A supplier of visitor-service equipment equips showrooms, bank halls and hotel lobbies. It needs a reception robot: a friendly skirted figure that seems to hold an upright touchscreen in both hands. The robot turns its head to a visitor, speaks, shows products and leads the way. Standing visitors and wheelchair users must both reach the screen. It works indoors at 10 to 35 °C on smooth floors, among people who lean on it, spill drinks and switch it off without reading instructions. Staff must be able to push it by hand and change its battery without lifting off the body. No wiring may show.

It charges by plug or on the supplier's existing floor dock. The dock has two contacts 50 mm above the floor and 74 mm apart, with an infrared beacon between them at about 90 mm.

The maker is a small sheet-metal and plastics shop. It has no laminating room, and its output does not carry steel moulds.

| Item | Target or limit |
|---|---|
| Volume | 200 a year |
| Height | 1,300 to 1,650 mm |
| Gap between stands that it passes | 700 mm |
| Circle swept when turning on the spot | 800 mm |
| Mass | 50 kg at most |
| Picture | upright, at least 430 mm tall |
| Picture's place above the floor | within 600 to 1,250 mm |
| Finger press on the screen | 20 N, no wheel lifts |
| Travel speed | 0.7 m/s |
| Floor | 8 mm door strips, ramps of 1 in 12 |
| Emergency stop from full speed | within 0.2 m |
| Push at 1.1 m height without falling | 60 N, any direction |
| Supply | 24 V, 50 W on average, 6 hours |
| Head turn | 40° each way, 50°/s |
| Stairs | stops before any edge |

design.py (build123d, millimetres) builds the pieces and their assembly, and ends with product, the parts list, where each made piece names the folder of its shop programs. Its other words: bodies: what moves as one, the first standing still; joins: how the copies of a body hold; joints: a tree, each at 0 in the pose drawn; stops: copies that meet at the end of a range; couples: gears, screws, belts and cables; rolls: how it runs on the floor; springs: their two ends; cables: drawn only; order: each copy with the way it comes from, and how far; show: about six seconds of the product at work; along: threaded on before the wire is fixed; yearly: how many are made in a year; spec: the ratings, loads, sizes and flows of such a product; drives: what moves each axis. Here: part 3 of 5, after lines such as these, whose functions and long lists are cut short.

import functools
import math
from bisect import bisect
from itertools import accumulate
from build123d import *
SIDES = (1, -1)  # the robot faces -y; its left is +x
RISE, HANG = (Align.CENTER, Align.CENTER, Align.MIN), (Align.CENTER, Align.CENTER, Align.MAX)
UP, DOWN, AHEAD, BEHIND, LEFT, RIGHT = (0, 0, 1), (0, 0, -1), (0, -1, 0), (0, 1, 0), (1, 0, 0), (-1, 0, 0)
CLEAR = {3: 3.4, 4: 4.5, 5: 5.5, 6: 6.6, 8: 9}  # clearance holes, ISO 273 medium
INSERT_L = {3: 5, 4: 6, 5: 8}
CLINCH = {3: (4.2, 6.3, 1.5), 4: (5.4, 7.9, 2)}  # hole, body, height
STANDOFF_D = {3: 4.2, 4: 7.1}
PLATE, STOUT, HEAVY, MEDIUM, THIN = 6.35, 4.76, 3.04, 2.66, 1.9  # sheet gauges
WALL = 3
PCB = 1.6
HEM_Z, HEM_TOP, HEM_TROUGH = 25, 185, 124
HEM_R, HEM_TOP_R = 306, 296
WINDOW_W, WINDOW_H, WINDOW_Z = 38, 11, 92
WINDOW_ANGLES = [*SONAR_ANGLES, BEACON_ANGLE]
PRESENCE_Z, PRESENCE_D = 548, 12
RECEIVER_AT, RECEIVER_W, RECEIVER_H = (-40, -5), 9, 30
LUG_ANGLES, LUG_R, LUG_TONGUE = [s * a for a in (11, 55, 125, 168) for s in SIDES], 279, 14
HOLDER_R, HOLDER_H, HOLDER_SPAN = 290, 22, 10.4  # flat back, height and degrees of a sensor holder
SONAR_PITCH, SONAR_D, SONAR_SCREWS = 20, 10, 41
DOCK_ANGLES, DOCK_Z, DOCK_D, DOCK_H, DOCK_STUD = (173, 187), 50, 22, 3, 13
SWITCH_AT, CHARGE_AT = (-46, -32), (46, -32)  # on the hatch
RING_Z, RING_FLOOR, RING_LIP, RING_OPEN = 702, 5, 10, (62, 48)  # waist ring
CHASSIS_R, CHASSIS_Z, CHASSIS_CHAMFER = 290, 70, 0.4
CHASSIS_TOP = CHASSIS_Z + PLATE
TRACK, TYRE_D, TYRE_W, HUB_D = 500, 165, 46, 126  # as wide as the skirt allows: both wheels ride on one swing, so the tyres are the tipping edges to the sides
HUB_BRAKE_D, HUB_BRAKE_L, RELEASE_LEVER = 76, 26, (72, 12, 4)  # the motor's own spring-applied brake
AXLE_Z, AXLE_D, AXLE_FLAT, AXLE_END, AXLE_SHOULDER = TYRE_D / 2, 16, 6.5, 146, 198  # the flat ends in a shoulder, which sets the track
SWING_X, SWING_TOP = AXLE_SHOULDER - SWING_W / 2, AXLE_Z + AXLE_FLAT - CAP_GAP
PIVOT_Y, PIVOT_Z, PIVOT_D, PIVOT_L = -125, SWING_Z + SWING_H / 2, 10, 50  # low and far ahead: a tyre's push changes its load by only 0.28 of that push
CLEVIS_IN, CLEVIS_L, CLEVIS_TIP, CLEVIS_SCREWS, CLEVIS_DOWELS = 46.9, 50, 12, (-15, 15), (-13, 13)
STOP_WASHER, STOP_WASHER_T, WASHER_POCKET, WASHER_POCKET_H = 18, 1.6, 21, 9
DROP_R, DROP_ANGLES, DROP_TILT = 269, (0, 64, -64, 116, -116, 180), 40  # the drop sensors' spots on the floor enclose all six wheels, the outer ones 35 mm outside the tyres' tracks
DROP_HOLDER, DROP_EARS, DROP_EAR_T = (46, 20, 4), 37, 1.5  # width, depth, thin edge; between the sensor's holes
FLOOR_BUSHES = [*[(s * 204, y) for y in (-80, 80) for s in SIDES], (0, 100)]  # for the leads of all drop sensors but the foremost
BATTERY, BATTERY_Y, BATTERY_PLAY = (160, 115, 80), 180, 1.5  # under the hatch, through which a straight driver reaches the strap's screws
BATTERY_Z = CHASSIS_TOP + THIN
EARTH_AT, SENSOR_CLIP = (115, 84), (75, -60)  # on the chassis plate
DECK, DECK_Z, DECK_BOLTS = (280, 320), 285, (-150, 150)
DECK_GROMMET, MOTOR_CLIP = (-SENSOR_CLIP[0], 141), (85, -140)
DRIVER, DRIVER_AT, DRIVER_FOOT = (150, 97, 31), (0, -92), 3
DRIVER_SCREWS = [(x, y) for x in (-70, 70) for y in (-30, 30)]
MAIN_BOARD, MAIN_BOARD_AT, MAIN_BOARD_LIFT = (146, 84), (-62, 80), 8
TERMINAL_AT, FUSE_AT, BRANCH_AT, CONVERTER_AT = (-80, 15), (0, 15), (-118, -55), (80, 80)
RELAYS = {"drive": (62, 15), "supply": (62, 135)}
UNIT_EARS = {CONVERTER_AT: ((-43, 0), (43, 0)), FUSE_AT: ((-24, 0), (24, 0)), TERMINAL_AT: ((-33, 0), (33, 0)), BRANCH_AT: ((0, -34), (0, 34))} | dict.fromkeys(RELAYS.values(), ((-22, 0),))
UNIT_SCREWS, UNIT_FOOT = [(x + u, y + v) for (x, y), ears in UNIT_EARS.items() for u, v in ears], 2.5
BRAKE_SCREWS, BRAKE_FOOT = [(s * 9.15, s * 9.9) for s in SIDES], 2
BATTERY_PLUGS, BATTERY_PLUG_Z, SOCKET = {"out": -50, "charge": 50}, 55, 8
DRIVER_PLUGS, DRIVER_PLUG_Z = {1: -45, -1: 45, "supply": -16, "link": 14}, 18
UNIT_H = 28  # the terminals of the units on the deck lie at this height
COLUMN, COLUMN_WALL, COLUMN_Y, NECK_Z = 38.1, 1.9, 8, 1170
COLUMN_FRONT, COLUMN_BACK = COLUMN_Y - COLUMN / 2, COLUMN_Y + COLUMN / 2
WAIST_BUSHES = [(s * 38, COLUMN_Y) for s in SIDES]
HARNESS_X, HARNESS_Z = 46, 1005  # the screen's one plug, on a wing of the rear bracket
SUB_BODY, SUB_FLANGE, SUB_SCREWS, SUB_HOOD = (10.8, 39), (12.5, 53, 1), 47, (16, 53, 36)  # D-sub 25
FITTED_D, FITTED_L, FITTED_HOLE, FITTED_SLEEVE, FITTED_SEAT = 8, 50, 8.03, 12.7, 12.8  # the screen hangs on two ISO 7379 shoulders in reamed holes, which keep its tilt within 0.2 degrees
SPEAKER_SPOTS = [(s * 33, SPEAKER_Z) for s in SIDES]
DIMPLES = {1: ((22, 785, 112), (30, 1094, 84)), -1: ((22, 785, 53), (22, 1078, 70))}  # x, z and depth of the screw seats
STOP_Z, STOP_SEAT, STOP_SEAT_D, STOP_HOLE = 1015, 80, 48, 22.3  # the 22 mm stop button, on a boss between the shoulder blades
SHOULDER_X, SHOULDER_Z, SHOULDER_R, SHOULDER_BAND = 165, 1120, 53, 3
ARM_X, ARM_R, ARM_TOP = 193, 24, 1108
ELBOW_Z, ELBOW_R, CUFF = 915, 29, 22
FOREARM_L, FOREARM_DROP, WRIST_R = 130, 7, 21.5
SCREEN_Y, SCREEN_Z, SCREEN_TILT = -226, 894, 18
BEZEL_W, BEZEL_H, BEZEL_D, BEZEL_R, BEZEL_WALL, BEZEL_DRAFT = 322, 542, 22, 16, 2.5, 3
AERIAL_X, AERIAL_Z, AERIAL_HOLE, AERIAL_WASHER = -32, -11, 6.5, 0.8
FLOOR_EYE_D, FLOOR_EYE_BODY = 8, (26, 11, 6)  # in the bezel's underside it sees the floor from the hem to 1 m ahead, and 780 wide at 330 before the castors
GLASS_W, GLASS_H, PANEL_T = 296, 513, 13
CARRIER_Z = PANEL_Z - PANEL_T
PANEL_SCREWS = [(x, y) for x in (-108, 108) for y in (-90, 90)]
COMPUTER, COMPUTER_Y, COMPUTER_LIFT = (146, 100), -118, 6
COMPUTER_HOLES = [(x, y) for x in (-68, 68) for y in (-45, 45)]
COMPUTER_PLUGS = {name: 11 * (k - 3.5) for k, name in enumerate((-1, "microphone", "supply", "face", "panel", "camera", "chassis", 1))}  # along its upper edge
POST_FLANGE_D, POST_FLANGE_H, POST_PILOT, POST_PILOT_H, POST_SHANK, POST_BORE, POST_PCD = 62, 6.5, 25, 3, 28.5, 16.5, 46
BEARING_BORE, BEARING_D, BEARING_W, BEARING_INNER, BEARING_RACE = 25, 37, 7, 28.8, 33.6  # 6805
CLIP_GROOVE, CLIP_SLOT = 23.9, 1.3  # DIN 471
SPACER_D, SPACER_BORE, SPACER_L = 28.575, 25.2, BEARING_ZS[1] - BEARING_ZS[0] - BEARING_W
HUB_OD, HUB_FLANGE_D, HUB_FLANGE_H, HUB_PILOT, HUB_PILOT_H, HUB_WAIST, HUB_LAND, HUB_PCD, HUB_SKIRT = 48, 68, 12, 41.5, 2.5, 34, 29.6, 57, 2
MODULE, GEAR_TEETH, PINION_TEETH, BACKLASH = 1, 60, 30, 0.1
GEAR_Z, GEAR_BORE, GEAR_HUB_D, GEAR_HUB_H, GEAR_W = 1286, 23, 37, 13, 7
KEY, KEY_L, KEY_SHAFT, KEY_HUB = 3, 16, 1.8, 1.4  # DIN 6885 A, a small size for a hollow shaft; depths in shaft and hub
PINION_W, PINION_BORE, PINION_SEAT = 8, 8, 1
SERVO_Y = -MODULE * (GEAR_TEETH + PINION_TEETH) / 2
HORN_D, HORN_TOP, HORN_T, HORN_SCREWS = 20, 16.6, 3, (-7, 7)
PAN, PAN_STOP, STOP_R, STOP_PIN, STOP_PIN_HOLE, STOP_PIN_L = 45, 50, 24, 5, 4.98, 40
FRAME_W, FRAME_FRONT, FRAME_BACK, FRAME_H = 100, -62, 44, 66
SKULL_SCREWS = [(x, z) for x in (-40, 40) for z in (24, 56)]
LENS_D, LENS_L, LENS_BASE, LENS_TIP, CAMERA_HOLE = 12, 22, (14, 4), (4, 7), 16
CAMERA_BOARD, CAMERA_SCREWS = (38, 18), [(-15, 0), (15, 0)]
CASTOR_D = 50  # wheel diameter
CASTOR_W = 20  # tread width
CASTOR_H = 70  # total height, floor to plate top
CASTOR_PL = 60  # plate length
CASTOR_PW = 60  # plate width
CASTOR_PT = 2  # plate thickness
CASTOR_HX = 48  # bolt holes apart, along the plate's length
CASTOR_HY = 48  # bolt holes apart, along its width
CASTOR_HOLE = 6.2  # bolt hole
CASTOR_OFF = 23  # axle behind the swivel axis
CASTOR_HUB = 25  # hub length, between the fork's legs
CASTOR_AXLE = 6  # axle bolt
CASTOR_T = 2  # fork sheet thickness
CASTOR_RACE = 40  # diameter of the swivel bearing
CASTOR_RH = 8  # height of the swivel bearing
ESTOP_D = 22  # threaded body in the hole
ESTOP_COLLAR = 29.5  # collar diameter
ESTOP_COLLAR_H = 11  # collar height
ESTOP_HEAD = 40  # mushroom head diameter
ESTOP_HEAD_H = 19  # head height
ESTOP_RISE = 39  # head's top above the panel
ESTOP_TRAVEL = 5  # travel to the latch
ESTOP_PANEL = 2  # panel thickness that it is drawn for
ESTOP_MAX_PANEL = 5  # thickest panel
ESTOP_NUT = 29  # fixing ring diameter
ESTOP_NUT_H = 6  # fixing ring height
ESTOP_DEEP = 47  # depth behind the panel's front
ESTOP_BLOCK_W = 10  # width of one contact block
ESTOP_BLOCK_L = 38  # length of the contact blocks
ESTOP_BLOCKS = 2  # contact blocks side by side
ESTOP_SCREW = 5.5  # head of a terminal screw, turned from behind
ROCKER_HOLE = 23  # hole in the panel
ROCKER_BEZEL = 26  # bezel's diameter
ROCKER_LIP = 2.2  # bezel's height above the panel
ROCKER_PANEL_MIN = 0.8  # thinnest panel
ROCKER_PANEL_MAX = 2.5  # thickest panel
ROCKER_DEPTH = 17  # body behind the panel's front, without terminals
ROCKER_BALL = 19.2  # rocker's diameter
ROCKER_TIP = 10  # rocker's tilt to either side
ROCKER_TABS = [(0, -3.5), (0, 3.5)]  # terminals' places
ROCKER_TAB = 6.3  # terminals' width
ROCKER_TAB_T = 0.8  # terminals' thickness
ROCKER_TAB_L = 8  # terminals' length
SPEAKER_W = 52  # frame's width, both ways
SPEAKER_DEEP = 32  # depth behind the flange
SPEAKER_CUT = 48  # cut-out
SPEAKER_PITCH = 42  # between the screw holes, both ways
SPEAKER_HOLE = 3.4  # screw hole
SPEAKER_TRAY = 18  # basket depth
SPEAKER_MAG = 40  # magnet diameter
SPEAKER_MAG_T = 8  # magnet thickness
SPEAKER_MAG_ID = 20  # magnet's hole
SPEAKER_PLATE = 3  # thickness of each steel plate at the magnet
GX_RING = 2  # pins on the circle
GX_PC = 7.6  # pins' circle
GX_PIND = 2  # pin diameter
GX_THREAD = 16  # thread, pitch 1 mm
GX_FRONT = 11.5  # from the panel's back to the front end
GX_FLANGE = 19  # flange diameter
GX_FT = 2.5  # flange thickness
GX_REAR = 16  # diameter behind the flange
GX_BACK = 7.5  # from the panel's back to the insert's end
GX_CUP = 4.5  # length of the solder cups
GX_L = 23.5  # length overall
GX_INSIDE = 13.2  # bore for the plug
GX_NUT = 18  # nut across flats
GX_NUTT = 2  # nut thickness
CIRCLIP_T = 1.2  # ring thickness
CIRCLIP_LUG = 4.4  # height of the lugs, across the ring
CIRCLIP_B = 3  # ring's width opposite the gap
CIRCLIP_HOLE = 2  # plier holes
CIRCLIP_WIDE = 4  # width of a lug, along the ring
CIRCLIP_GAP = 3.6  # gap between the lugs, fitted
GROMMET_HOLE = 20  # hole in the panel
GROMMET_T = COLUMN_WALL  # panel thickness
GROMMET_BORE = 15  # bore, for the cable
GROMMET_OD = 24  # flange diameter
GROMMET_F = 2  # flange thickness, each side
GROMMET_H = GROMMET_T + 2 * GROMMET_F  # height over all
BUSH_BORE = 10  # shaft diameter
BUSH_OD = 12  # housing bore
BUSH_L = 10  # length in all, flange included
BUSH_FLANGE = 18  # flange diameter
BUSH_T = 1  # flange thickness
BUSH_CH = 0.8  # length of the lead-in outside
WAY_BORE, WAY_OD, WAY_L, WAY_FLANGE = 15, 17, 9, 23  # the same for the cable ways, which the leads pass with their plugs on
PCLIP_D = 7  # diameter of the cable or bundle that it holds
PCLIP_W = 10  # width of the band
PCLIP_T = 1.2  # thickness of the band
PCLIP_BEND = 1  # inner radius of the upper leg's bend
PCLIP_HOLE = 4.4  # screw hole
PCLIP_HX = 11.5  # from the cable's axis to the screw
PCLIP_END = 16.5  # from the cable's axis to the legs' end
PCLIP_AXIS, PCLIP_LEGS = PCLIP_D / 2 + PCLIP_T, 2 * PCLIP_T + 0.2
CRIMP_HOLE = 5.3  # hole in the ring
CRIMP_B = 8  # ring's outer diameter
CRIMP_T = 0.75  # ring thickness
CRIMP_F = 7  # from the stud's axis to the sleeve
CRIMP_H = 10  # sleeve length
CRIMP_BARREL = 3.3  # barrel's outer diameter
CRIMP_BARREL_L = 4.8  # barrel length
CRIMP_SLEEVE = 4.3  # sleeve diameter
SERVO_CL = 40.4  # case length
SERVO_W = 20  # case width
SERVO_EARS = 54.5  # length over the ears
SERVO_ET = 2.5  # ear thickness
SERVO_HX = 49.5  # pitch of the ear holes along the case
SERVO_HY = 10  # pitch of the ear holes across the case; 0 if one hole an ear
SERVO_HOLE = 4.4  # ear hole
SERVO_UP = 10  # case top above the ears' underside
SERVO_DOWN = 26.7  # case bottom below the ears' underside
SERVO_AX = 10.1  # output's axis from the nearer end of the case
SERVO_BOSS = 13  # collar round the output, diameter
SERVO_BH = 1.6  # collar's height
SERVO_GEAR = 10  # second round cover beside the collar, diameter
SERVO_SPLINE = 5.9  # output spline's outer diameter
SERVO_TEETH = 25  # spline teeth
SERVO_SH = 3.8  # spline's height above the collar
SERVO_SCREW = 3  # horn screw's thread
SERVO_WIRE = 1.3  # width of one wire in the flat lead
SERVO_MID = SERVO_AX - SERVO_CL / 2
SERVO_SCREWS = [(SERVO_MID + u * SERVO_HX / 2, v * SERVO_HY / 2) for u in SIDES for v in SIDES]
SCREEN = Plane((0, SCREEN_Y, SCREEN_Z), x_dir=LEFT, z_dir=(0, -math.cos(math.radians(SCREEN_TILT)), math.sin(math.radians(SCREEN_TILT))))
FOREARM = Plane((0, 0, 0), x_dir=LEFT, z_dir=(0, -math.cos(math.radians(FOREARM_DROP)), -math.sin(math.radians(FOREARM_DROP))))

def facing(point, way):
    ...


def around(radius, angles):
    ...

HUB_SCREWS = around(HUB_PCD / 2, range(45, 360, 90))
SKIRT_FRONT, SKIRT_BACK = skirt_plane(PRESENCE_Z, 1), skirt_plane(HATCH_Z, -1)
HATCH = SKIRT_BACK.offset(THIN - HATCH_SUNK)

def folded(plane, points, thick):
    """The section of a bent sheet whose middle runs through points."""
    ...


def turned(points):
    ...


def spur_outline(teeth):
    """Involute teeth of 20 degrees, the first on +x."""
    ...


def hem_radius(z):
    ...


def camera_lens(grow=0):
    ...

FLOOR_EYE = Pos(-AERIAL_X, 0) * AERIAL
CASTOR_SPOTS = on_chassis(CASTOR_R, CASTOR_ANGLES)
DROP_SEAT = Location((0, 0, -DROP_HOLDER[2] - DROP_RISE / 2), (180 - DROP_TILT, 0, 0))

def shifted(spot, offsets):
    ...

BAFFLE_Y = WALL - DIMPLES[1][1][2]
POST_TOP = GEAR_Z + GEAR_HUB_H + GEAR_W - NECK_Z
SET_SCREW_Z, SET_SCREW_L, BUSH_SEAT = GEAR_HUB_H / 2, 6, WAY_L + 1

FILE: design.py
def make_bearing_spacer():
    """Between the inner rings, so that no push on either passes through the balls."""
    return turned([(SPACER_BORE / 2, 0), (SPACER_D / 2, 0), (SPACER_D / 2, SPACER_L), (SPACER_BORE / 2, SPACER_L)])


def stop_slot():
    with BuildSketch() as slot:
        SlotArc(Edge.make_circle(STOP_R, start_angle=90 - PAN_STOP, end_angle=90 + PAN_STOP), STOP_PIN + 0.6)
    return slot.sketch


def make_neck_gear():
    with BuildPart() as gear:
        Cylinder(GEAR_HUB_D / 2, GEAR_HUB_H, align=RISE)
        extrude(Pos(0, 0, GEAR_HUB_H) * spur_outline(GEAR_TEETH), amount=GEAR_W, dir=UP)
        extrude(Pos(0, 0, GEAR_HUB_H) * stop_slot(), amount=GEAR_W, dir=UP, mode=Mode.SUBTRACT)
        Hole(GEAR_BORE / 2)
        Box(GEAR_BORE / 2 + KEY_HUB, KEY, GEAR_HUB_H + GEAR_W, align=(Align.MIN, Align.CENTER, Align.MIN), mode=Mode.SUBTRACT)
        Cone(GEAR_BORE / 2 + 0.3, GEAR_BORE / 2, 0.3, align=RISE, mode=Mode.SUBTRACT)
        with Locations(facing((0, 0, SET_SCREW_Z), LEFT)):
            Cylinder(2, GEAR_HUB_D, align=RISE, mode=Mode.SUBTRACT)
    return gear.part


def make_pinion():
    """Its recess sits on the servo's disc horn."""
    with BuildPart() as pinion:
        extrude(spur_outline(PINION_TEETH), amount=PINION_W, dir=UP)
        Hole(PINION_BORE / 2)
        Cylinder(HORN_D / 2 + 0.05, PINION_SEAT, align=RISE, mode=Mode.SUBTRACT)
        with Locations(*[(x, 0) for x in HORN_SCREWS]):
            Hole(1.6)
    return pinion.part


FRAME_LINE = [(FRAME_FRONT, STOUT / 2), (FRAME_BACK - STOUT / 2, STOUT / 2), (FRAME_BACK - STOUT / 2, FRAME_H)]
SERVO_SPOTS = shifted((0, SERVO_Y), SERVO_SCREWS)


def make_head_frame():
    with BuildPart() as frame:
        extrude(folded(Plane.YZ, FRAME_LINE, STOUT), amount=FRAME_W / 2, both=True)
        fillet(frame.edges().filter_by(Axis.Z).group_by(Axis.Y)[0] + frame.edges().filter_by(Axis.Y).group_by(Axis.Z)[-1], 8)
        with BuildSketch():
            Circle(HUB_PILOT / 2 + 0.15)
            with Locations((0, HUB_PILOT / 2)):  # open to the pilot hole, for the stop pin
                SlotCenterToCenter(2 * STOP_R - HUB_PILOT, STOP_PIN + 0.6, rotation=90)
            with Locations((SERVO_MID, SERVO_Y)):
                Rectangle(SERVO_CL + 0.5, SERVO_W + 0.5)
            with Locations((SERVO_AX, SERVO_Y)):  # the servo's lead passes here beside its case
                RectangleRounded(4 * SERVO_WIRE, 3 * SERVO_WIRE + 0.7, 1)
            for spots, hole in ((HUB_SCREWS, CLEAR[4]), (SERVO_SPOTS, 4)):
                with Locations(*spots):
                    Circle(hole / 2)
        extrude(amount=STOUT, mode=Mode.SUBTRACT)
        with BuildSketch(Plane.XZ.offset(-FRAME_BACK)):
            with Locations(*SKULL_SCREWS):
                Circle(CLEAR[4] / 2)
            with Locations((0, 39)):
                RectangleRounded(56, 34, 8)
        extrude(amount=STOUT, mode=Mode.SUBTRACT)
    return frame.part


# Catalogue units


def make_castor_plate():
    with BuildPart() as plate:
        with Locations((0, 0, -CASTOR_PT / 2)):
            Box(CASTOR_PL, CASTOR_PW, CASTOR_PT)
        fillet(plate.edges().filter_by(Axis.Z), 2.5 * CASTOR_PT)
        with GridLocations(CASTOR_HX, CASTOR_HY, 2, 2):
            Hole(CASTOR_HOLE / 2)
        with Locations((0, 0, -CASTOR_PT)):  # upper ball race
            Cone(0.36 * CASTOR_RACE, 0.46 * CASTOR_RACE, 0.45 * CASTOR_RH, rotation=(180, 0, 0), align=RISE)
        floor = CASTOR_PT + CASTOR_RH + CASTOR_T
        with Locations((0, 0, -CASTOR_PT)):  # king pin, riveted under the fork
            Cylinder(CASTOR_AXLE / 2 + 1, floor + 0.4 - CASTOR_PT, align=HANG)
        with Locations((0, 0, -floor - 0.2)):
            Cone(0.8 * CASTOR_AXLE + 1, 0.6 * CASTOR_AXLE, 0.3 * CASTOR_AXLE, rotation=(180, 0, 0), align=RISE)
        Cylinder(0.8 * CASTOR_AXLE, CASTOR_PT, mode=Mode.SUBTRACT)  # the pin's head lies sunk in the plate
    return plate.part


def make_castor_fork():
    top, axle = -CASTOR_PT - CASTOR_RH, CASTOR_D / 2 - CASTOR_H
    with BuildPart() as fork:
        with BuildSketch(Plane.YZ):  # bent sheet: a crown and two legs
            with Locations((0, top - CASTOR_H)):
                RectangleRounded(CASTOR_HUB + 2 * CASTOR_T, 2 * CASTOR_H, 2.5 * CASTOR_T)
                RectangleRounded(CASTOR_HUB, 2 * CASTOR_H - 2 * CASTOR_T, 1.5 * CASTOR_T, mode=Mode.SUBTRACT)
        extrude(amount=2 * CASTOR_D, both=True)
        with BuildSketch(Plane.XZ):  # outline from the side
            with Locations((-CASTOR_OFF, axle)):
                Circle(1.3 * CASTOR_AXLE)
            with Locations((0, top - CASTOR_RH / 2)):
                Rectangle(CASTOR_RACE, CASTOR_RH)
            make_hull()
        extrude(amount=CASTOR_D, both=True, mode=Mode.INTERSECT)
        with Locations((0, 0, top)):  # lower ball race
            Cone(CASTOR_RACE / 2, 0.46 * CASTOR_RACE, 0.5 * CASTOR_RH, align=RISE)
        with Locations((0, 0, top)):
            Cylinder(CASTOR_AXLE / 2 + 1.1, 3 * CASTOR_RH, mode=Mode.SUBTRACT)
        with Locations(Location((-CASTOR_OFF, 0, axle), (90, 0, 0))):
            Cylinder(CASTOR_AXLE / 2, CASTOR_HUB + 2 * CASTOR_T + 1.6 * CASTOR_AXLE)
        for side in (-1, 1):  # bolt head and nut
            with BuildSketch(Plane((-CASTOR_OFF, side * (CASTOR_HUB / 2 + CASTOR_T), axle), (1, 0, 0), (0, side, 0))):
                RegularPolygon(0.8 * CASTOR_AXLE, 6, major_radius=False)
            extrude(amount=0.65 * CASTOR_AXLE)
    return fork.part


def make_castor_wheel():
    with BuildPart() as wheel:
        with Locations(Location((-CASTOR_OFF, 0, CASTOR_D / 2 - CASTOR_H), (90, 0, 0))):
            Cylinder(CASTOR_D / 2, CASTOR_W)
        fillet(wheel.edges().filter_by(GeomType.CIRCLE), 0.16 * CASTOR_W)
        for side in (-1, 1):
            with Locations(Location((-CASTOR_OFF, side * CASTOR_W / 2, CASTOR_D / 2 - CASTOR_H), (90, 0, 0))):
                Cylinder(0.38 * CASTOR_D, 0.06 * CASTOR_W, mode=Mode.SUBTRACT)  # the rim lies in from the tread
                Cylinder(0.33 * CASTOR_D, 0.6 * CASTOR_W, mode=Mode.SUBTRACT)
        with Locations(Location((-CASTOR_OFF, 0, CASTOR_D / 2 - CASTOR_H), (90, 0, 0))):
            Cylinder(0.9 * CASTOR_AXLE + 2, CASTOR_HUB - 0.4)
            Cylinder(CASTOR_AXLE / 2 + 0.1, 2 * CASTOR_HUB, mode=Mode.SUBTRACT)
    return wheel.part


def make_estop_body():
    with BuildPart() as body:
        Cylinder(ESTOP_COLLAR / 2, ESTOP_COLLAR_H, align=RISE)
        fillet(body.edges().group_by(Axis.Z)[-1], 1.2)
        Cylinder(ESTOP_D / 2, ESTOP_MAX_PANEL + ESTOP_NUT_H + 2, rotation=(180, 0, 0), align=RISE)
        with Locations((0, 0, ESTOP_COLLAR_H)):
            Cylinder(0.41 * ESTOP_D + 0.15, 2 * ESTOP_TRAVEL + 2, mode=Mode.SUBTRACT)  # the head's stem slides here
    return body.part


def make_estop_head():
    with BuildPart() as head:
        with Locations((0, 0, ESTOP_RISE - ESTOP_HEAD_H / 2)):
            Cylinder(ESTOP_HEAD / 2, ESTOP_HEAD_H)
        fillet(head.edges().group_by(Axis.Z)[-1], 0.5 * ESTOP_HEAD_H)
        fillet(head.edges().group_by(Axis.Z)[0], 1.5)
        with Locations((0, 0, ESTOP_COLLAR_H - 0.8)):
            Cylinder(0.41 * ESTOP_D, ESTOP_RISE - ESTOP_COLLAR_H - 2, align=RISE)
        with BuildSketch(Plane.XY.offset(ESTOP_RISE)):  # arrows that show the way to turn
            for a in (0, 120, 240):
                SlotArc(CenterArc((0, 0), 0.19 * ESTOP_HEAD, a, 60), 0.035 * ESTOP_HEAD)
                with Locations(Location((0.19 * ESTOP_HEAD * math.cos(math.radians(a)), 0.19 * ESTOP_HEAD * math.sin(math.radians(a)), 0), (0, 0, a + 30))):
                    RegularPolygon(0.07 * ESTOP_HEAD, 3)
        extrude(amount=-0.7, mode=Mode.SUBTRACT)
    return head.part


def make_estop_nut():
    with BuildPart() as nut:
        with Locations((0, 0, -ESTOP_PANEL - ESTOP_NUT_H / 2)):
            Cylinder(ESTOP_NUT / 2, ESTOP_NUT_H)
            with PolarLocations(ESTOP_NUT / 2, 12):
                Cylinder(0.05 * ESTOP_NUT, ESTOP_NUT_H, mode=Mode.SUBTRACT)
            Cylinder(ESTOP_D / 2, ESTOP_NUT_H, mode=Mode.SUBTRACT)
    return nut.part


def make_estop_contacts():
    top = -ESTOP_MAX_PANEL - ESTOP_NUT_H - 2
    with BuildPart() as contacts:
        with Locations((0, 0, top - 3)):
            Box(ESTOP_COLLAR, ESTOP_COLLAR, 6)  # coupling on the body's end
        fillet(contacts.edges().filter_by(Axis.Z), 2)
        with Locations((0, 0, (top - 6 - ESTOP_DEEP) / 2)):
            with GridLocations(ESTOP_BLOCK_W, 0, ESTOP_BLOCKS, 1):
                Box(ESTOP_BLOCK_W - 0.3, ESTOP_BLOCK_L, ESTOP_DEEP + top - 6)
        with GridLocations(ESTOP_BLOCK_W, ESTOP_BLOCK_L, ESTOP_BLOCKS, 2):
            with Locations((0, 0, 8 - ESTOP_DEEP)):
                Box(4.5, 12, 4.5, mode=Mode.SUBTRACT)  # the wire goes in at the block's end
        with GridLocations(ESTOP_BLOCK_W, ESTOP_BLOCK_L - 10, ESTOP_BLOCKS, 2):
            with Locations((0, 0, -ESTOP_DEEP)):
                Cylinder(ESTOP_SCREW / 2 + 0.5, 6, mode=Mode.SUBTRACT)
            with Locations((0, 0, 2.2 - ESTOP_DEEP)):
                Cylinder(ESTOP_SCREW / 2, 2.4)  # terminal screw, sunk
            with Locations((0, 0, 1 - ESTOP_DEEP)):
                Box(ESTOP_SCREW, 1, 1.6, mode=Mode.SUBTRACT)
    return contacts.part

def make_rocker_body():
    r = ROCKER_HOLE / 2 - 0.15
    with BuildPart() as body:
        Cylinder(ROCKER_BEZEL / 2, ROCKER_LIP, align=RISE)
        fillet(body.edges().group_by(Axis.Z)[-1], ROCKER_LIP / 2)
        Cylinder(r, ROCKER_DEPTH, align=HANG)
        with BuildSketch(Plane.XZ):
            for s in (-1, 1):
                with BuildLine():
                    Polyline((s * (r - 1), -ROCKER_PANEL_MIN), (s * (r + 0.15), -ROCKER_PANEL_MIN), (s * (r + 0.9), -ROCKER_PANEL_MAX - 0.4), (s * (r - 0.2), -ROCKER_DEPTH + 1), (s * (r - 1), -ROCKER_DEPTH + 1), close=True)
                make_face()
        extrude(amount=2.5, both=True)  # sprung wings: their slope grips the hole's back edge at any panel thickness
        Sphere(ROCKER_BALL / 2 + 0.2, mode=Mode.SUBTRACT)  # the seat that the rocker tips in
        with Locations(*[(x, y, 0.5 - ROCKER_DEPTH) for x, y in ROCKER_TABS]):
            Box(ROCKER_TAB, ROCKER_TAB_T, ROCKER_TAB_L + 0.5, align=HANG)
        with Locations(*[Location((x, y, 3 - ROCKER_DEPTH - ROCKER_TAB_L), (90, 0, 0)) for x, y in ROCKER_TABS]):
            Cylinder(ROCKER_TAB / 6, 2, mode=Mode.SUBTRACT)
    return body.part


def make_rocker_rocker():
    r, up = ROCKER_BALL / 2, ROCKER_LIP - 0.2
    with BuildPart() as rocker:
        with Locations(Location((0, 0, 0), (ROCKER_TIP, 0, 0))):
            Sphere(r)  # a ball cut to a rocker, so that it tips in its seat without a gap
            with Locations((0, 0, -r / 2)):
                Box(2 * r, 2 * r, r, align=HANG, mode=Mode.SUBTRACT)
            for side, align in ((1, Align.MIN), (-1, Align.MAX)):
                with Locations(Location((0, 0, up), (side * ROCKER_TIP, 0, 0))):
                    Box(3 * r, 3 * r, 2 * r, align=(Align.CENTER, align, Align.MIN), mode=Mode.SUBTRACT)
            with Locations(Location((0, 0, up), (ROCKER_TIP, 0, 0))):
                with Locations((0, r / 2, 0)):
                    Box(r / 12, r / 3, 0.4, mode=Mode.SUBTRACT)  # I
            with Locations(Location((0, 0, up), (-ROCKER_TIP, 0, 0))):
                with Locations((0, -r / 2, 0)):
                    Torus(r / 6, r / 24, mode=Mode.SUBTRACT)  # O
    return rocker.part


def make_speaker_frame():
    a, b = SPEAKER_CUT / 2 - 1.5, min(SPEAKER_MAG / 2 + 3, SPEAKER_CUT / 2 - 2)
    with BuildPart() as frame:
        with BuildSketch(Plane.XZ):  # 0.8 mm sheet, pressed to a bowl
            with BuildLine():
                Polyline((0, -SPEAKER_TRAY), (b, -SPEAKER_TRAY), (a + 0.9, 0), (a + 0.9, 0.8), (a, 0.8), (b - 0.9, -SPEAKER_TRAY + 0.8), (0, -SPEAKER_TRAY + 0.8), close=True)
            make_face()
        revolve(axis=Axis.Z)
        with PolarLocations((a + b) / 2, 4):
            with Locations((0, 0, -SPEAKER_TRAY * 0.48)):
                Box(12, SPEAKER_CUT * 0.42, SPEAKER_TRAY * 0.5, mode=Mode.SUBTRACT)  # windows behind the cone
        with BuildSketch():
            with BuildSketch(mode=Mode.PRIVATE) as rounds:
                Circle(SPEAKER_W / 2)
                with GridLocations(SPEAKER_PITCH, SPEAKER_PITCH, 2, 2):
                    Circle(SPEAKER_HOLE)
            make_hull(rounds.sketch.edges())
            Circle(a, mode=Mode.SUBTRACT)
            with GridLocations(SPEAKER_PITCH, SPEAKER_PITCH, 2, 2):
                Circle(SPEAKER_HOLE / 2, mode=Mode.SUBTRACT)
        extrude(amount=0.8)
        with Locations((0, 0, -SPEAKER_TRAY), (0, 0, -SPEAKER_TRAY - SPEAKER_PLATE - SPEAKER_MAG_T)):
            Cylinder(SPEAKER_MAG / 2 - 1, SPEAKER_PLATE, align=HANG)
        with Locations((0, 0, -SPEAKER_TRAY)):
            Cylinder(SPEAKER_MAG_ID / 2 - 2, SPEAKER_DEEP - SPEAKER_TRAY, align=HANG)  # the pole
    return frame.part


def make_speaker_magnet():
    with BuildPart() as magnet:
        with Locations((0, 0, -SPEAKER_TRAY - SPEAKER_PLATE)):
            Cylinder(SPEAKER_MAG / 2, SPEAKER_MAG_T, align=HANG)
            Cylinder(SPEAKER_MAG_ID / 2, SPEAKER_MAG_T, align=HANG, mode=Mode.SUBTRACT)
        chamfer(magnet.edges().filter_by(GeomType.CIRCLE), 0.5)
    return magnet.part


def make_speaker_cone():
    a, c, low, roll = SPEAKER_CUT / 2 - 1.5, SPEAKER_MAG_ID / 2 - 1.4, -SPEAKER_TRAY + 2.5, 0.08 * SPEAKER_W
    with BuildPart() as cone:
        with BuildSketch(Plane.XZ):  # edge, half-round roll, cone and dust cap: one curve drawn twice, 0.4 mm apart
            with BuildLine():
                for z in (0.8, 1.2):
                    Line((a + 1.5, z), (a - 0.5, z))
                    ThreePointArc((a - 0.5, z), (a - 0.5 - roll / 2, z + 0.35 * roll), (a - 0.5 - roll, z))
                    Line((a - 0.5 - roll, z), (c, low + z))
                    ThreePointArc((c, low + z), (c / 2, low + z + 0.26 * c), (0, low + z + 0.35 * c))
                Line((a + 1.5, 0.8), (a + 1.5, 1.2))
                Line((0, low + 0.35 * c + 0.8), (0, low + 0.35 * c + 1.2))
            make_face()
        revolve(axis=Axis.Z)
        with BuildSketch(Plane.XY.offset(0.8)):  # the card ring that holds the edge down
            Circle(SPEAKER_W / 2 - 0.5)
            Circle(a + 0.5, mode=Mode.SUBTRACT)
            with GridLocations(SPEAKER_PITCH, SPEAKER_PITCH, 2, 2):
                Circle(SPEAKER_HOLE, mode=Mode.SUBTRACT)
        extrude(amount=1.2)
    return cone.part


def make_speaker_terminals():
    inner = SPEAKER_MAG / 2 - 0.9
    long = min(SPEAKER_CUT / 2 - 0.8, SPEAKER_MAG / 2 + 8) - inner  # so that the tags pass the cut-out
    with BuildPart() as terminals:
        with Locations((0, -inner, -SPEAKER_TRAY)):
            Box(10, 2.8, 1, align=(Align.CENTER, Align.MAX, Align.MAX))  # fibre board under the bowl's floor
        with Locations((-3, -inner, -SPEAKER_TRAY - 1), (3, -inner, -SPEAKER_TRAY - 1)):
            Box(2.4, long, 0.5, align=(Align.CENTER, Align.MAX, Align.MAX))
    return terminals.part


def make_gx_shell():
    with BuildPart() as shell:
        with BuildSketch(Plane.XY.offset(-GX_BACK)):
            Circle(GX_REAR / 2)
        extrude(amount=GX_BACK)
        with BuildSketch(Plane.XY.offset(-GX_FT)):
            Circle(GX_FLANGE / 2)
        extrude(amount=GX_FT)
        with BuildSketch():
            Circle(GX_THREAD / 2)
        extrude(amount=GX_FRONT)
        chamfer(shell.faces().sort_by(Axis.Z)[-1].edges(), 0.4)
        Cylinder(GX_INSIDE / 2, 3 * GX_L, mode=Mode.SUBTRACT)
        with Locations((0, GX_INSIDE / 2, 0)):  # the slot for the plug's key
            Box(2.2, 1.2, GX_FRONT + 1, align=RISE, mode=Mode.SUBTRACT)
    return shell.part


def make_gx_insert():
    with BuildPart() as insert:
        with Locations((0, 0, -GX_BACK)):
            Cylinder(GX_INSIDE / 2 - 0.03, GX_BACK + 1, align=RISE)
        with PolarLocations(GX_PC / 2, GX_RING, start_angle=90 + 180 / GX_RING):
            Cylinder(GX_PIND / 2 - 0.01, 3 * GX_L, mode=Mode.SUBTRACT)
    return insert.part


def make_gx_pins():
    with BuildPart() as pins:
        with BuildSketch(Plane.XY.offset(-GX_BACK - GX_CUP)):
            with PolarLocations(GX_PC / 2, GX_RING, start_angle=90 + 180 / GX_RING):
                Circle(GX_PIND / 2)
        extrude(amount=GX_L - 2)
        chamfer(pins.faces().group_by(Axis.Z)[-1].edges(), 0.2 * GX_PIND)
        with BuildSketch(Plane.XY.offset(-GX_BACK - GX_CUP)):  # hollow ends for the solder
            with PolarLocations(GX_PC / 2, GX_RING, start_angle=90 + 180 / GX_RING):
                Circle(0.32 * GX_PIND)
        extrude(amount=GX_CUP - 0.5, mode=Mode.SUBTRACT)
    return pins.part


def make_gx_nut():
    with BuildPart() as nut:
        with BuildSketch(Plane.XY.offset(THIN)):
            RegularPolygon(GX_NUT / 2, 6, major_radius=False)
            Circle(GX_THREAD / 2 + 0.04, mode=Mode.SUBTRACT)
        extrude(amount=GX_NUTT)
    return nut.part


def make_circlip():
    inner = CLIP_GROOVE / 2  # it sits on the groove's floor
    across = CIRCLIP_GAP / 2 + CIRCLIP_WIDE / 2  # from the middle to a plier hole
    with BuildPart() as ring:
        with BuildSketch() as flat:
            with Locations((0, 0.2 * CIRCLIP_B)):
                Circle(inner + 0.8 * CIRCLIP_B)  # off centre: the ring thins towards its lugs
            with Locations((-across, -0.6 * inner), (across, -0.6 * inner)):
                Rectangle(CIRCLIP_WIDE, inner + CIRCLIP_LUG, align=(Align.CENTER, Align.MAX))
            Circle(inner + CIRCLIP_LUG, mode=Mode.INTERSECT)
            Circle(inner, mode=Mode.SUBTRACT)
            Rectangle(CIRCLIP_GAP, inner + 2 * CIRCLIP_LUG, align=(Align.CENTER, Align.MAX), mode=Mode.SUBTRACT)
            fillet(flat.vertices(), 0.15 * CIRCLIP_B)
            down = math.sqrt((inner + CIRCLIP_LUG - CIRCLIP_HOLE) ** 2 - across**2)
            with Locations((-across, -down), (across, -down)):
                Circle(CIRCLIP_HOLE / 2, mode=Mode.SUBTRACT)  # for the pliers
        extrude(amount=CIRCLIP_T)
    return ring.part


def make_grommet():
    with BuildPart() as grommet:
        with Locations((0, 0, GROMMET_F / 2), (0, 0, -GROMMET_T - GROMMET_F / 2)):
            Cylinder(GROMMET_OD / 2, GROMMET_F)
        fillet(grommet.edges(), 0.4 * GROMMET_F)
        with Locations((0, 0, -GROMMET_T / 2)):
            Cylinder(GROMMET_HOLE / 2, GROMMET_T)  # the groove that the panel sits in
        with Locations((0, 0, GROMMET_F)):
            Cylinder(GROMMET_BORE / 2, GROMMET_H, align=HANG, mode=Mode.SUBTRACT)
        rims = grommet.edges().filter_by(GeomType.CIRCLE).filter_by(lambda e: abs(e.radius - GROMMET_BORE / 2) < 0.01)
        fillet(rims, 0.2 * GROMMET_F)
    return grommet.part


def flanged_bush(bore, outside, length, flange):
    with BuildPart() as bush:
        with Locations((0, 0, BUSH_T - length)):
            Cylinder(outside / 2, length, align=RISE)
        chamfer(bush.edges().filter_by(GeomType.CIRCLE).sort_by(Axis.Z)[0], BUSH_CH, BUSH_CH * math.tan(math.radians(30)), reference=bush.faces().filter_by(GeomType.CYLINDER)[0])
        Cylinder(flange / 2, BUSH_T, align=RISE)
        Cylinder(bore / 2, 3 * length, mode=Mode.SUBTRACT)
        rims = bush.edges().filter_by(GeomType.CIRCLE)
        chamfer(rims.group_by(Axis.Z)[-1].sort_by(SortBy.RADIUS)[0], 0.3 * BUSH_T)
        fillet(rims.group_by(Axis.Z)[-1].sort_by(SortBy.RADIUS)[-1], 0.2 * BUSH_T)
    return bush.part


def make_pivot_bush():
    return flanged_bush(BUSH_BORE, BUSH_OD, BUSH_L, BUSH_FLANGE)


def make_cable_bush():
    return flanged_bush(WAY_BORE, WAY_OD, WAY_L, WAY_FLANGE)


def make_cable_clip():
    r, b = PCLIP_D / 2 + PCLIP_T / 2, PCLIP_BEND + PCLIP_T / 2  # to the middle of the band: the loop, the upper leg's bend
    upper = PCLIP_LEGS - PCLIP_T / 2
    fall = math.asin((PCLIP_AXIS - upper - b) / (r + b))
    knee, deg = (r + b) * math.cos(fall), math.degrees(fall)
    with BuildPart() as band:
        with BuildLine(Plane.XZ) as path:
            Line((PCLIP_END, PCLIP_T / 2), (0, PCLIP_T / 2))
            CenterArc((0, PCLIP_AXIS), r, -90, -270 - deg)
            CenterArc((knee, upper + b), b, 180 - deg, 90 + deg)
            Line((knee, upper), (PCLIP_END, upper))
        with BuildSketch(Plane(origin=(PCLIP_END, 0, PCLIP_T / 2), x_dir=BEHIND, z_dir=RIGHT)):
            Rectangle(PCLIP_W, PCLIP_T)
        sweep(path=path.line)
        with Locations((PCLIP_HX, 0)):
            Cylinder(PCLIP_HOLE / 2, 10, mode=Mode.SUBTRACT)
        fillet(band.edges().filter_by(Axis.Z).group_by(Axis.X)[-1], 0.4 * PCLIP_W)
    return band.part


def make_ring_terminal():
    with BuildPart() as terminal:
        with BuildSketch():
            Circle(CRIMP_B / 2)
            with Locations((CRIMP_F / 2 - 0.1, 0)):
                Rectangle(CRIMP_F - 0.2, 0.85 * CRIMP_BARREL)  # the neck, which runs into the barrel
            Circle(CRIMP_HOLE / 2, mode=Mode.SUBTRACT)
        extrude(amount=CRIMP_T)
        with BuildSketch(Plane.YZ.offset(CRIMP_F - 0.8)):
            with Locations((0, CRIMP_BARREL / 2)):
                Circle(CRIMP_BARREL / 2)
                Circle(CRIMP_BARREL / 2 - CRIMP_T, mode=Mode.SUBTRACT)
        extrude(amount=CRIMP_BARREL_L)
    return terminal.part


def make_terminal_sleeve():
    with BuildPart() as sleeve:
        with BuildSketch(Plane.YZ.offset(CRIMP_F)):
            with Locations((0, CRIMP_BARREL / 2)):
                Circle(CRIMP_SLEEVE / 2)
                Circle(CRIMP_BARREL / 2 + 0.03, mode=Mode.SUBTRACT)
        extrude(amount=CRIMP_H)
    return sleeve.part


def make_stop_washer():
    with BuildPart() as washer:
        Cylinder(STOP_WASHER / 2, STOP_WASHER_T, align=RISE)
        fillet(washer.edges().filter_by(GeomType.CIRCLE).sort_by(Axis.Z)[-1], 0.2 * STOP_WASHER_T)
        Hole(3.2)
    return washer.part


def make_gear_key():
    with BuildPart() as key:
        with BuildSketch():
            SlotOverall(KEY_L, KEY)
        extrude(amount=KEY)
        chamfer(key.faces().sort_by(Axis.Z)[0].edges() + key.faces().sort_by(Axis.Z)[-1].edges(), 0.2)
    return key.part


def make_servo_case():
    mid = SERVO_AX - SERVO_CL / 2
    with BuildPart() as case:
        with Locations((mid, 0, (SERVO_UP - SERVO_DOWN) / 2)):
            Box(SERVO_CL, SERVO_W, SERVO_UP + SERVO_DOWN)
        fillet(case.edges().filter_by(Axis.Z), SERVO_W * 0.05)
        for z in (SERVO_UP - 0.28 * (SERVO_UP + SERVO_DOWN) * 0.5, 0.25 * SERVO_UP - 0.75 * SERVO_DOWN):  # seams between lid, middle and floor
            with BuildSketch(Plane.XY.offset(z)):
                with Locations((mid, 0)):
                    Rectangle(SERVO_CL + 1, SERVO_W + 1)
                    Rectangle(SERVO_CL - 0.5, SERVO_W - 0.5, mode=Mode.SUBTRACT)
            extrude(amount=0.25, mode=Mode.SUBTRACT)
        with BuildSketch():
            with Locations((mid, 0)):
                RectangleRounded(SERVO_EARS, SERVO_W, SERVO_W * 0.08)
                with Locations(*[(x, y) for x in (-SERVO_HX / 2, SERVO_HX / 2) for y in (-SERVO_HY / 2, SERVO_HY / 2)]):
                    Circle(SERVO_HOLE / 2, mode=Mode.SUBTRACT)
        extrude(amount=SERVO_ET)
        with Locations((0, 0, SERVO_UP + SERVO_BH / 2)):
            Cylinder(SERVO_BOSS / 2, SERVO_BH)
        with Locations((-SERVO_BOSS / 2 - SERVO_GEAR * 0.15, 0, SERVO_UP + SERVO_BH / 2)):
            Cylinder(SERVO_GEAR / 2, SERVO_BH)
        with Locations((0, 0, SERVO_UP + SERVO_BH)):
            Hole(SERVO_SPLINE / 2 + 0.2, 2)
        with Locations((SERVO_AX, 0, 4 - SERVO_DOWN)):
            Box(3, 3 * SERVO_WIRE + 0.6, SERVO_WIRE + 0.6, mode=Mode.SUBTRACT)  # where the lead comes out
    return case.part


def make_servo_output():
    low, top = SERVO_UP + SERVO_BH - 2, SERVO_UP + SERVO_BH + SERVO_SH
    with BuildPart() as output:
        with Locations((0, 0, (low + top) / 2)):
            Cylinder(SERVO_SPLINE / 2, top - low)
        with Locations((0, 0, top - SERVO_SH / 2 + 0.2)):
            with PolarLocations(SERVO_SPLINE / 2, SERVO_TEETH):
                Box(0.1 * SERVO_SPLINE, 1.3 * SERVO_SPLINE / SERVO_TEETH, SERVO_SH - 0.4, mode=Mode.SUBTRACT)  # between the teeth
        with Locations((0, 0, top)):
            Hole(SERVO_SCREW / 2, SERVO_SH + 1)
    return output.part


# Other bought units, drawn from outside


def make_motor_axle():
    """The hub motor's fixed half with its brake, about the wheel's centre: z points out, flat and release lever face +x, and the lead leaves through the bore."""
    end, brake = AXLE_END - TRACK / 2, -TYRE_W / 2 - 1
    with BuildPart() as axle:
        add(turned([(4, end), (AXLE_D / 2 - 0.6, end), (AXLE_D / 2 - 0.02, end + 0.6), (AXLE_D / 2 - 0.02, -13), (52, -13), (52, 13), (AXLE_D / 2 - 0.02, 13), (AXLE_D / 2 - 0.02, 19), (0, 19), (0, 0), (4, 0)]))
        add(ring(AXLE_D - 2, HUB_BRAKE_D, brake - HUB_BRAKE_L, brake))
        with Locations((AXLE_D, 0, brake - HUB_BRAKE_L + RELEASE_LEVER[2])):
            Box(*RELEASE_LEVER, align=(Align.MIN, Align.CENTER, Align.CENTER))
        with Locations((AXLE_FLAT, 0, end)):
            Box(5, AXLE_D, AXLE_SHOULDER - AXLE_END, align=(Align.MIN, Align.CENTER, Align.MIN), mode=Mode.SUBTRACT)
    return axle.part


def make_motor_hub():
    r, w, bore = HUB_D / 2, TYRE_W / 2, AXLE_D / 2 + 0.02
    return turned([(0, w), (20, w), (26, w - 3), (r - 5, w - 3), (r - 4, w), (r, w), (r, -w), (r - 4, -w), (r - 5, 3 - w), (26, 3 - w), (20, -w), (bore, -w), (bore, -13.2), (53, -13.2), (53, 13.2), (bore, 13.2), (bore, 19.5), (0, 19.5)])


def make_tyre():
    with BuildPart() as tyre:
        Cylinder(TYRE_D / 2, TYRE_W)
        fillet(tyre.edges().filter_by(GeomType.CIRCLE), 12)
        Hole(HUB_D / 2)
    return tyre.part


def make_battery():
    with BuildPart() as battery:
        Box(*BATTERY, align=RISE)
        fillet(battery.edges(), 4)
        with Locations(*[(x, -BATTERY[1] / 2, BATTERY_PLUG_Z) for x in BATTERY_PLUGS.values()]):
            Box(18, 2 * SOCKET, 10)
    return battery.part


def make_motor_driver():
    with BuildPart() as driver:
        Box(*DRIVER[:2], DRIVER_FOOT, align=RISE)
        with Locations(*DRIVER_SCREWS):
            Hole(CLEAR[4] / 2)
        Box(DRIVER[0] - 22, *DRIVER[1:], align=RISE)
        with Locations(*[(x, DRIVER[1] / 2, DRIVER_PLUG_Z) for x in DRIVER_PLUGS.values()]):
            Box(20, 2 * SOCKET, 12)
    return driver.part


def deck_unit(spot, wide, deep, high, terminals):
    """A housing with fixing ears and, on top, its terminals."""
    with BuildPart() as unit:
        Box(wide, deep, high, align=RISE)
        fillet(unit.edges().filter_by(Axis.Z), 2)
        for x, y in UNIT_EARS[spot]:
            with BuildSketch():
                SlotCenterPoint((x / 2, y / 2), (x, y), 11)
                with Locations((x, y)):
                    Circle(CLEAR[4] / 2, mode=Mode.SUBTRACT)
            extrude(amount=UNIT_FOOT)
        with Locations(*[(x, y, high) for x, y in terminals.values()]):
            Box(7, 7, UNIT_H - high, align=RISE)
    return unit.part


CONVERTER_PINS = {"in": (-20, 18), "out": (20, 18)}
RELAY_PINS = {"common": (-7, 7), "make": (7, 7), "break": (7, -7), "coil": (-7, -7)}
FUSE_PINS = {"in": (11, 0), "out": (-11, 0)}
BRANCH_PINS = {(name, end): (x, 13 * (1.5 - k)) for k, name in enumerate(("board", "converter", "face", "charge")) for end, x in (("in", 7.5), ("out", -7.5))}
TERMINAL_ROWS = {5: ("minus", "plus", "brake", "switched", "relay"), -5: ("board", "converter", "face", "frame", "driver")}
TERMINAL_PINS = {name: (10.5 * (k - 2), y) for y, row in TERMINAL_ROWS.items() for k, name in enumerate(row)}
BRAKE_BODY, BRAKE_LUGS = (27.3, 14, 14), 51


def make_converter():
    with BuildPart() as converter:
        add(deck_unit(CONVERTER_AT, 74, 58, 23, CONVERTER_PINS))
        with Locations((0, -12, 23)):
            with GridLocations(7, 0, 9, 1):
                Box(3.5, 38, 8, mode=Mode.SUBTRACT)
    return converter.part


def make_relay():
    return deck_unit(RELAYS["drive"], 28, 28, 24, RELAY_PINS)


def make_fuse_holder():
    return deck_unit(FUSE_AT, 36, 16, 22, FUSE_PINS)


def make_branch_fuses():
    return deck_unit(BRANCH_AT, 26, 56, 22, BRANCH_PINS)


def make_terminal_block():
    return deck_unit(TERMINAL_AT, 54, 22, 20, TERMINAL_PINS)


def make_power_resistor():
    """Housing size 25 W, with a solder lug at each end."""
    with BuildPart() as resistor:
        Box(*BRAKE_BODY, align=RISE)
        fillet(resistor.edges().filter_by(Axis.X).group_by(Axis.Z)[-1], 4)
        with Locations(*BRAKE_SCREWS):
            Box(9, 8.2, BRAKE_FOOT, align=RISE)
            Hole(1.6)
        with Locations((0, 0, BRAKE_BODY[2] / 2)):
            Box(BRAKE_LUGS, 3, 1)
    return resistor.part


def hem_sensor(rise):
    """Two eyes that look along +z from a board's face."""
    with BuildPart() as sensor:
        Box(48, 18, PCB, align=HANG)
        with GridLocations(SONAR_SCREWS, 0, 2, 1):
            Hole(1.2)
        with GridLocations(SONAR_PITCH, 0, 2, 1):
            Cylinder(SONAR_D / 2, rise, align=RISE)
        Box(12, 6, SOCKET, align=HANG)
    return sensor.part


def make_range_sensor():
    return hem_sensor(7)


def make_dock_receiver():
    """Each eye lies deep in its tunnel, and tells the dock's left beam from its right."""
    return hem_sensor(5)


DROP_BODY, DROP_SOCKET = (29.5, 13, 13.5), (10, 6, 6)


def make_drop_sensor():
    """Looks along +z."""
    with BuildPart() as sensor:
        with BuildSketch():
            SlotCenterToCenter(DROP_EARS, 7.5)
            with GridLocations(DROP_EARS, 0, 2, 1):
                Circle(1.6, mode=Mode.SUBTRACT)
        extrude(amount=DROP_EAR_T)
        Box(*DROP_BODY, align=RISE)
        with Locations((0, -DROP_BODY[1] / 2)):
            Box(*DROP_SOCKET, align=(Align.CENTER, Align.MAX, Align.MIN))
        with Locations(*[(s * 9, 0, DROP_BODY[2]) for s in SIDES]):
            Cylinder(3.5, 1, mode=Mode.SUBTRACT)
    return sensor.part


def make_floor_sensor():
    """Looks along +z; z = 0 is bonded inside the bezel, and its snout ends flush outside."""
    with BuildPart() as sensor:
        Box(*FLOOR_EYE_BODY, align=HANG)
        Cylinder(FLOOR_EYE_D / 2, BEZEL_WALL, align=RISE)
    return sensor.part


SUB_OUT, SUB_MATED = 8, 3


def make_harness_socket():
    """Its flange lies on the bracket's back; the plug comes from -z."""
    with BuildPart() as socket:
        with BuildSketch():
            RectangleRounded(*SUB_FLANGE[:2], 1)
            with GridLocations(0, SUB_SCREWS, 1, 2):
                Circle(1.6, mode=Mode.SUBTRACT)
        extrude(amount=SUB_FLANGE[2])
        with BuildSketch():
            RectangleRounded(*SUB_BODY, 2.5)
        extrude(amount=SUB_OUT, both=True)
    return socket.part


def make_harness_plug():
    """In its hood, which the leads enter from below."""
    mouth = Plane.XY.offset(SUB_MATED - SUB_OUT)
    with BuildPart() as plug:
        with BuildSketch(mouth):
            RectangleRounded(*SUB_HOOD[:2], 3)
        extrude(amount=-SUB_HOOD[2])
        with BuildSketch(mouth):
            RectangleRounded(*SUB_BODY, 2.5)
        extrude(amount=-SUB_MATED, mode=Mode.SUBTRACT)
    return plug.part


def make_presence_sensor():
    with BuildPart() as sensor:
        with Locations((0, 0, 2)):
            Cylinder(PRESENCE_D / 2 - 0.1, 8, align=HANG)
        fillet(sensor.edges().group_by(Axis.Z)[-1], 2)
        with Locations((0, 0, -6)):
            Box(16, 16, SOCKET, align=HANG)
    return sensor.part


def make_remote_receiver():
    with BuildPart() as receiver:
        Box(14, 20, SOCKET, align=HANG)
    return receiver.part


def make_touch_panel():
    with BuildPart() as panel:
        with BuildSketch():
            RectangleRounded(GLASS_W, GLASS_H, 2)
        extrude(amount=-PANEL_T)
        with Locations(*[(x, y, -PANEL_T) for x, y in PANEL_SCREWS]):
            Cylinder(1.5, 6, align=RISE, mode=Mode.SUBTRACT)
        with Locations((0, -12, -PANEL_T)):
            Box(30, 10, 10, align=HANG)
    return panel.part


def make_computer():
    """Its parts stand on +z."""
    with BuildPart() as computer:
        Box(*COMPUTER, PCB, align=RISE)
        with Locations(*COMPUTER_HOLES):
            Hole(1.6)
        with Locations((0, -8, PCB)):
            Box(50, 40, 4, align=RISE)
            with GridLocations(6, 0, 9, 1):
                Box(2, 40, 10, align=RISE)
        with Locations(*[(-x, COMPUTER[1] / 2 - 4, PCB) for x in COMPUTER_PLUGS.values()], *[(-x, 4 - COMPUTER[1] / 2, PCB) for x in (AERIAL_X, 0)]):
            Box(9, SOCKET, 7, align=RISE)
    return computer.part


def make_microphone():
    with BuildPart() as microphone:
        Cylinder(3, 2.7, align=HANG)
    return microphone.part


def make_aerial():
    """z = 0 bears on the panel; the whip is set plumb at its knuckle."""
    with BuildPart() as aerial:
        Cylinder(3.175, 9, align=HANG)
        Cylinder(4.5, 10, align=RISE)
        with Locations(Location((0, 0, 10), (SCREEN_TILT + BEZEL_DRAFT, 0, 0))):
            Sphere(5)
            Cone(4.4, 3.8, 34, align=RISE)
    return aerial.part


def make_aerial_washer():
    with BuildPart() as washer:
        Cylinder(4.5, AERIAL_WASHER, align=RISE)
        Hole(3.2)
    return washer.part


def make_aerial_nut():
    with BuildPart() as nut:
        with BuildSketch():
            RegularPolygon(4, 6, major_radius=False)
            Circle(3.175, mode=Mode.SUBTRACT)
        extrude(amount=-2)
    return nut.part


def make_camera():
    with BuildPart() as camera:
        Box(*CAMERA_BOARD, PCB, align=HANG)
        with Locations(*CAMERA_SCREWS):
            Hole(1.2)
        Cylinder(LENS_BASE[0] / 2, LENS_BASE[1], align=RISE)
        add(camera_lens())
        Box(10, 5, 6, align=HANG)
    return camera.part


def make_servo_horn():
    low, seat = SERVO_UP + SERVO_BH + 0.5, SERVO_UP + SERVO_BH + SERVO_SH
    with BuildPart() as horn:
        add(turned([(SERVO_SPLINE / 2, low), (4.4, low), (4.4, HORN_TOP - HORN_T), (HORN_D / 2, HORN_TOP - HORN_T), (HORN_D / 2, HORN_TOP), (1.6, HORN_TOP), (1.6, seat), (SERVO_SPLINE / 2, seat)]))
        with Locations(*[(x, 0) for x in HORN_SCREWS]):
            Hole(1.5)
    return horn.part


# Standard parts

HEADS = {  # diameter, height and socket of the head
    "ISO7380": {3: (5.7, 1.65, 2), 4: (7.6, 2.2, 2.5), 5: (9.5, 2.75, 3), 6: (10.5, 3.3, 4), 8: (14, 4.4, 5)},
    "ISO4762": {5: (8.5, 5, 4), 6: (10, 6, 5), 8: (13, 8, 6)},
    "TAPPING": {2.2: (4.2, 1.83, 1.5), 2.9: (5.5, 2.41, 2), 3.5: (6.6, 2.9, 2.5)},
}
NUTS = {5: (8, 4.7, 6.2), 6: (10, 5.2, 7), 8: (13, 6.8, 9.2)}  # with nylon insert: across flats, hexagon, whole height
THIN_NUT, WASHER = 2.5, 1  # M5


def hex_socket(across, top, deep):
    return Solid.extrude(Face(Wire.make_polygon([(x, y, top) for x, y in around(across / math.sqrt(3), range(0, 360, 60))])), (0, 0, -deep))


@functools.cache
def screw(name):
    standard, size = name.split()
    d, length = (float(n) for n in size.strip("M").split("x"))
    head, high, key = HEADS[standard][d]
    tip, lead = (0.1 * d, 0.8 * d) if standard == "TAPPING" else (0.39 * d, 0.12 * d)
    crown = {"ISO7380": [(0.15 * high, 0.5), (0.6 * high, 0.4), (high, 0.22)], "ISO4762": [(0.9 * high, 0.5), (high, 0.44)], "TAPPING": [(0.55 * high, 0.5), (high, 0.33)]}[standard]
    with BuildPart() as part:
        add(turned([(0, -length), (tip, -length), (d / 2, lead - length), (d / 2, 0), (head / 2, 0), *[(r * head, z) for z, r in crown], (0, high)]))
        add(hex_socket(key, high, 0.55 * high), mode=Mode.SUBTRACT)
    return part.part


def nut(d, across, hexagon, high):
    with BuildPart() as part:
        add(hex_socket(across, hexagon, hexagon))
        Cylinder(0.45 * across, high, align=RISE)
        Hole(d / 2)
    return part.part


def ring(bore, outside, low, high):
    return turned([(bore / 2, low), (outside / 2, low), (outside / 2, high), (bore / 2, high)])


def insert(d):
    return ring(d, d + 1, -INSERT_L[d], 0)


def standoff(d, length):
    return ring(d, STANDOFF_D[d], 0, length)


def dowel(d, length):
    return turned([(0, 0), (0.4 * d, 0), (d / 2, 0.1 * d), (d / 2, length - 0.1 * d), (0.4 * d, length), (0, length)])


def clinch_nut(d):
    hole, body, high = CLINCH[d]
    return turned([(d / 2, -0.9), (hole / 2, -0.9), (hole / 2, 0), (body / 2, 0), (body / 2, high), (d / 2, high)])


def make_set_screw():
    with BuildPart() as part:
        add(turned([(0, -SET_SCREW_L), (1.55, -SET_SCREW_L), (2, 0.5 - SET_SCREW_L), (2, 0), (0, 0)]))
        add(hex_socket(2, 0, 2.3), mode=Mode.SUBTRACT)
    return part.part


def make_pivot_screw():
    """ISO 7379; z = 0 is the end of its shoulder."""
    with BuildPart() as part:
        add(turned([(0, -13), (3.2, -13), (4, -12.2), (4, -2.8), (3.125, -2), (3.125, 0), (PIVOT_D / 2 - 0.015, 0), (PIVOT_D / 2 - 0.015, PIVOT_L), (8, PIVOT_L), (8, PIVOT_L + 6.4), (7.4, PIVOT_L + 7), (0, PIVOT_L + 7)]))
        add(hex_socket(5, PIVOT_L + 7, 4), mode=Mode.SUBTRACT)
    return part.part


def make_cheek_bolt():
    """ISO 7379; z = 0 is the end of its shoulder."""
    with BuildPart() as part:
        add(turned([(0, -11), (2.4, -11), (3, -10.4), (3, -2.6), (2.3, -2), (2.3, 0), (FITTED_D / 2 - 0.005, 0), (FITTED_D / 2 - 0.005, FITTED_L), (6.5, FITTED_L), (6.5, FITTED_L + 5), (6, FITTED_L + 5.5), (0, FITTED_L + 5.5)]))
        add(hex_socket(4, FITTED_L + 5.5, 3.3), mode=Mode.SUBTRACT)
    return part.part


def make_bearing_inner():
    return ring(BEARING_BORE, BEARING_INNER, 0, BEARING_W)


def make_bearing_outer():
    seal, race, r = BEARING_INNER / 2 + 0.25, BEARING_RACE / 2, BEARING_D / 2
    return turned([(seal, 0.3), (race, 0.3), (race, 0), (r, 0), (r, BEARING_W), (race, BEARING_W), (race, BEARING_W - 0.3), (seal, BEARING_W - 0.3)])


# Places

FLIP, ABOUT = Rot(180, 0, 0), {1: Location(), -1: Rot(0, 0, 180)}  # ABOUT turns a left or front piece to the right or back
WHEELS = [Location(Plane((s * TRACK / 2, 0, AXLE_Z), x_dir=UP, z_dir=(s, 0, 0))) for s in SIDES]
CASTORS = [Location((x, y, CHASSIS_Z), (0, 0, -90)) for x, y in CASTOR_SPOTS]
DROP_HOLDERS = [Rot(0, 0, a) * Pos(0, -DROP_R, CHASSIS_Z) for a in DROP_ANGLES]
DROPS = [place * DROP_SEAT for place in DROP_HOLDERS]
PIVOTS = [facing((s * (SWING_X - CLEVIS_IN / 2), PIVOT_Y, PIVOT_Z), (s, 0, 0)) for s in SIDES]
ON_DECK, ON_BATTERY = Plane((0, COLUMN_BACK + THIN, DECK_Z), x_dir=RIGHT, z_dir=BEHIND).location, Pos(0, BATTERY_Y, BATTERY_Z)
UNDER_DECK = ON_DECK * Pos(0, 0, -THIN)
ON_DRIVER, ON_MAIN_BOARD = ON_DECK * Pos(*DRIVER_AT), UNDER_DECK * Location((*MAIN_BOARD_AT, MAIN_BOARD_LIFT), (0, 0, 180))
CLIPS = [*[ON_DECK * Pos(s * MOTOR_CLIP[0], MOTOR_CLIP[1]) * ABOUT[s] for s in SIDES], Pos(*SENSOR_CLIP, CHASSIS_TOP)]
HEM_SLOPE, HEM_INWARD = (0, HEM_R - HEM_TOP_R, HEM_TOP - HEM_Z), (0, HEM_TOP - HEM_Z, HEM_TOP_R - HEM_R)
DOCKS = [Rot(0, 0, a) * Plane((0, -hem_radius(DOCK_Z), DOCK_Z), x_dir=HEM_SLOPE, z_dir=HEM_INWARD).offset(WALL + 0.02).location for a in DOCK_ANGLES]
ON_EARTH = Location((*EARTH_AT, CHASSIS_TOP), (0, 0, -90))
RINGS = [*[place * Pos(0, 0, THIN_NUT) for place in DOCKS], ON_EARTH * Pos(0, 0, WASHER)]
LUG_FEET = [Rot(0, 0, a) * facing((0, -LUG_R, CHASSIS_TOP), DOWN) for a in LUG_ANGLES]
SONARS = [Rot(0, 0, a) * Plane((0, -HOLDER_R, WINDOW_Z), x_dir=LEFT, z_dir=AHEAD).location for a in WINDOW_ANGLES]
ON_HATCH, ON_RECEIVER = HATCH.location, SKIRT_FRONT.location * Pos(*RECEIVER_AT, -12)
ON_SWITCH, ON_CHARGE = ON_HATCH * Pos(*SWITCH_AT), ON_HATCH * Pos(*CHARGE_AT, -THIN)
ON_STOP = Plane((0, STOP_SEAT, STOP_Z), x_dir=RIGHT, z_dir=BEHIND).location

ON_HARNESS = Plane((HARNESS_X, COLUMN_BACK + THIN, HARNESS_Z), x_dir=RIGHT, z_dir=BEHIND).location
WAYS = [facing((0, 0, NECK_Z - POST_PILOT_H), DOWN), Pos(0, 0, NECK_Z + POST_TOP), *[Pos(x, y, z) for spots, z in ((WAIST_BUSHES, RING_Z), (FLOOR_BUSHES, CHASSIS_TOP)) for x, y in spots]]
FLANGES = [Location(Plane((s * SHOULDER_X, 0, SHOULDER_Z), x_dir=(0, s, 0), z_dir=(s, 0, 0))) for s in SIDES]
ELBOWS = [Pos(s * ARM_X, 0, ELBOW_Z) for s in SIDES]
WRIST = FOREARM.offset(FOREARM_L).location
SEATS = [ABOUT[side] * facing((s * x, -depth, z), AHEAD) for side in SIDES for x, z, depth in DIMPLES[side] for s in SIDES]
SPEAKERS = [Location(Plane((x, BAFFLE_Y, z), x_dir=LEFT, z_dir=AHEAD)) for x, z in SPEAKER_SPOTS]
ON_SCREEN = SCREEN.location
ON_FLOOR_EYE = ON_SCREEN * FLOOR_EYE * Pos(0, 0, -BEZEL_WALL)
ON_CARRIER = ON_SCREEN * Pos(0, 0, CARRIER_Z)
BEHIND_CARRIER = ON_CARRIER * Pos(0, 0, -THIN) * Rot(0, 180, 0)
ON_COMPUTER = BEHIND_CARRIER * Pos(0, COMPUTER_Y, COMPUTER_LIFT - THIN)
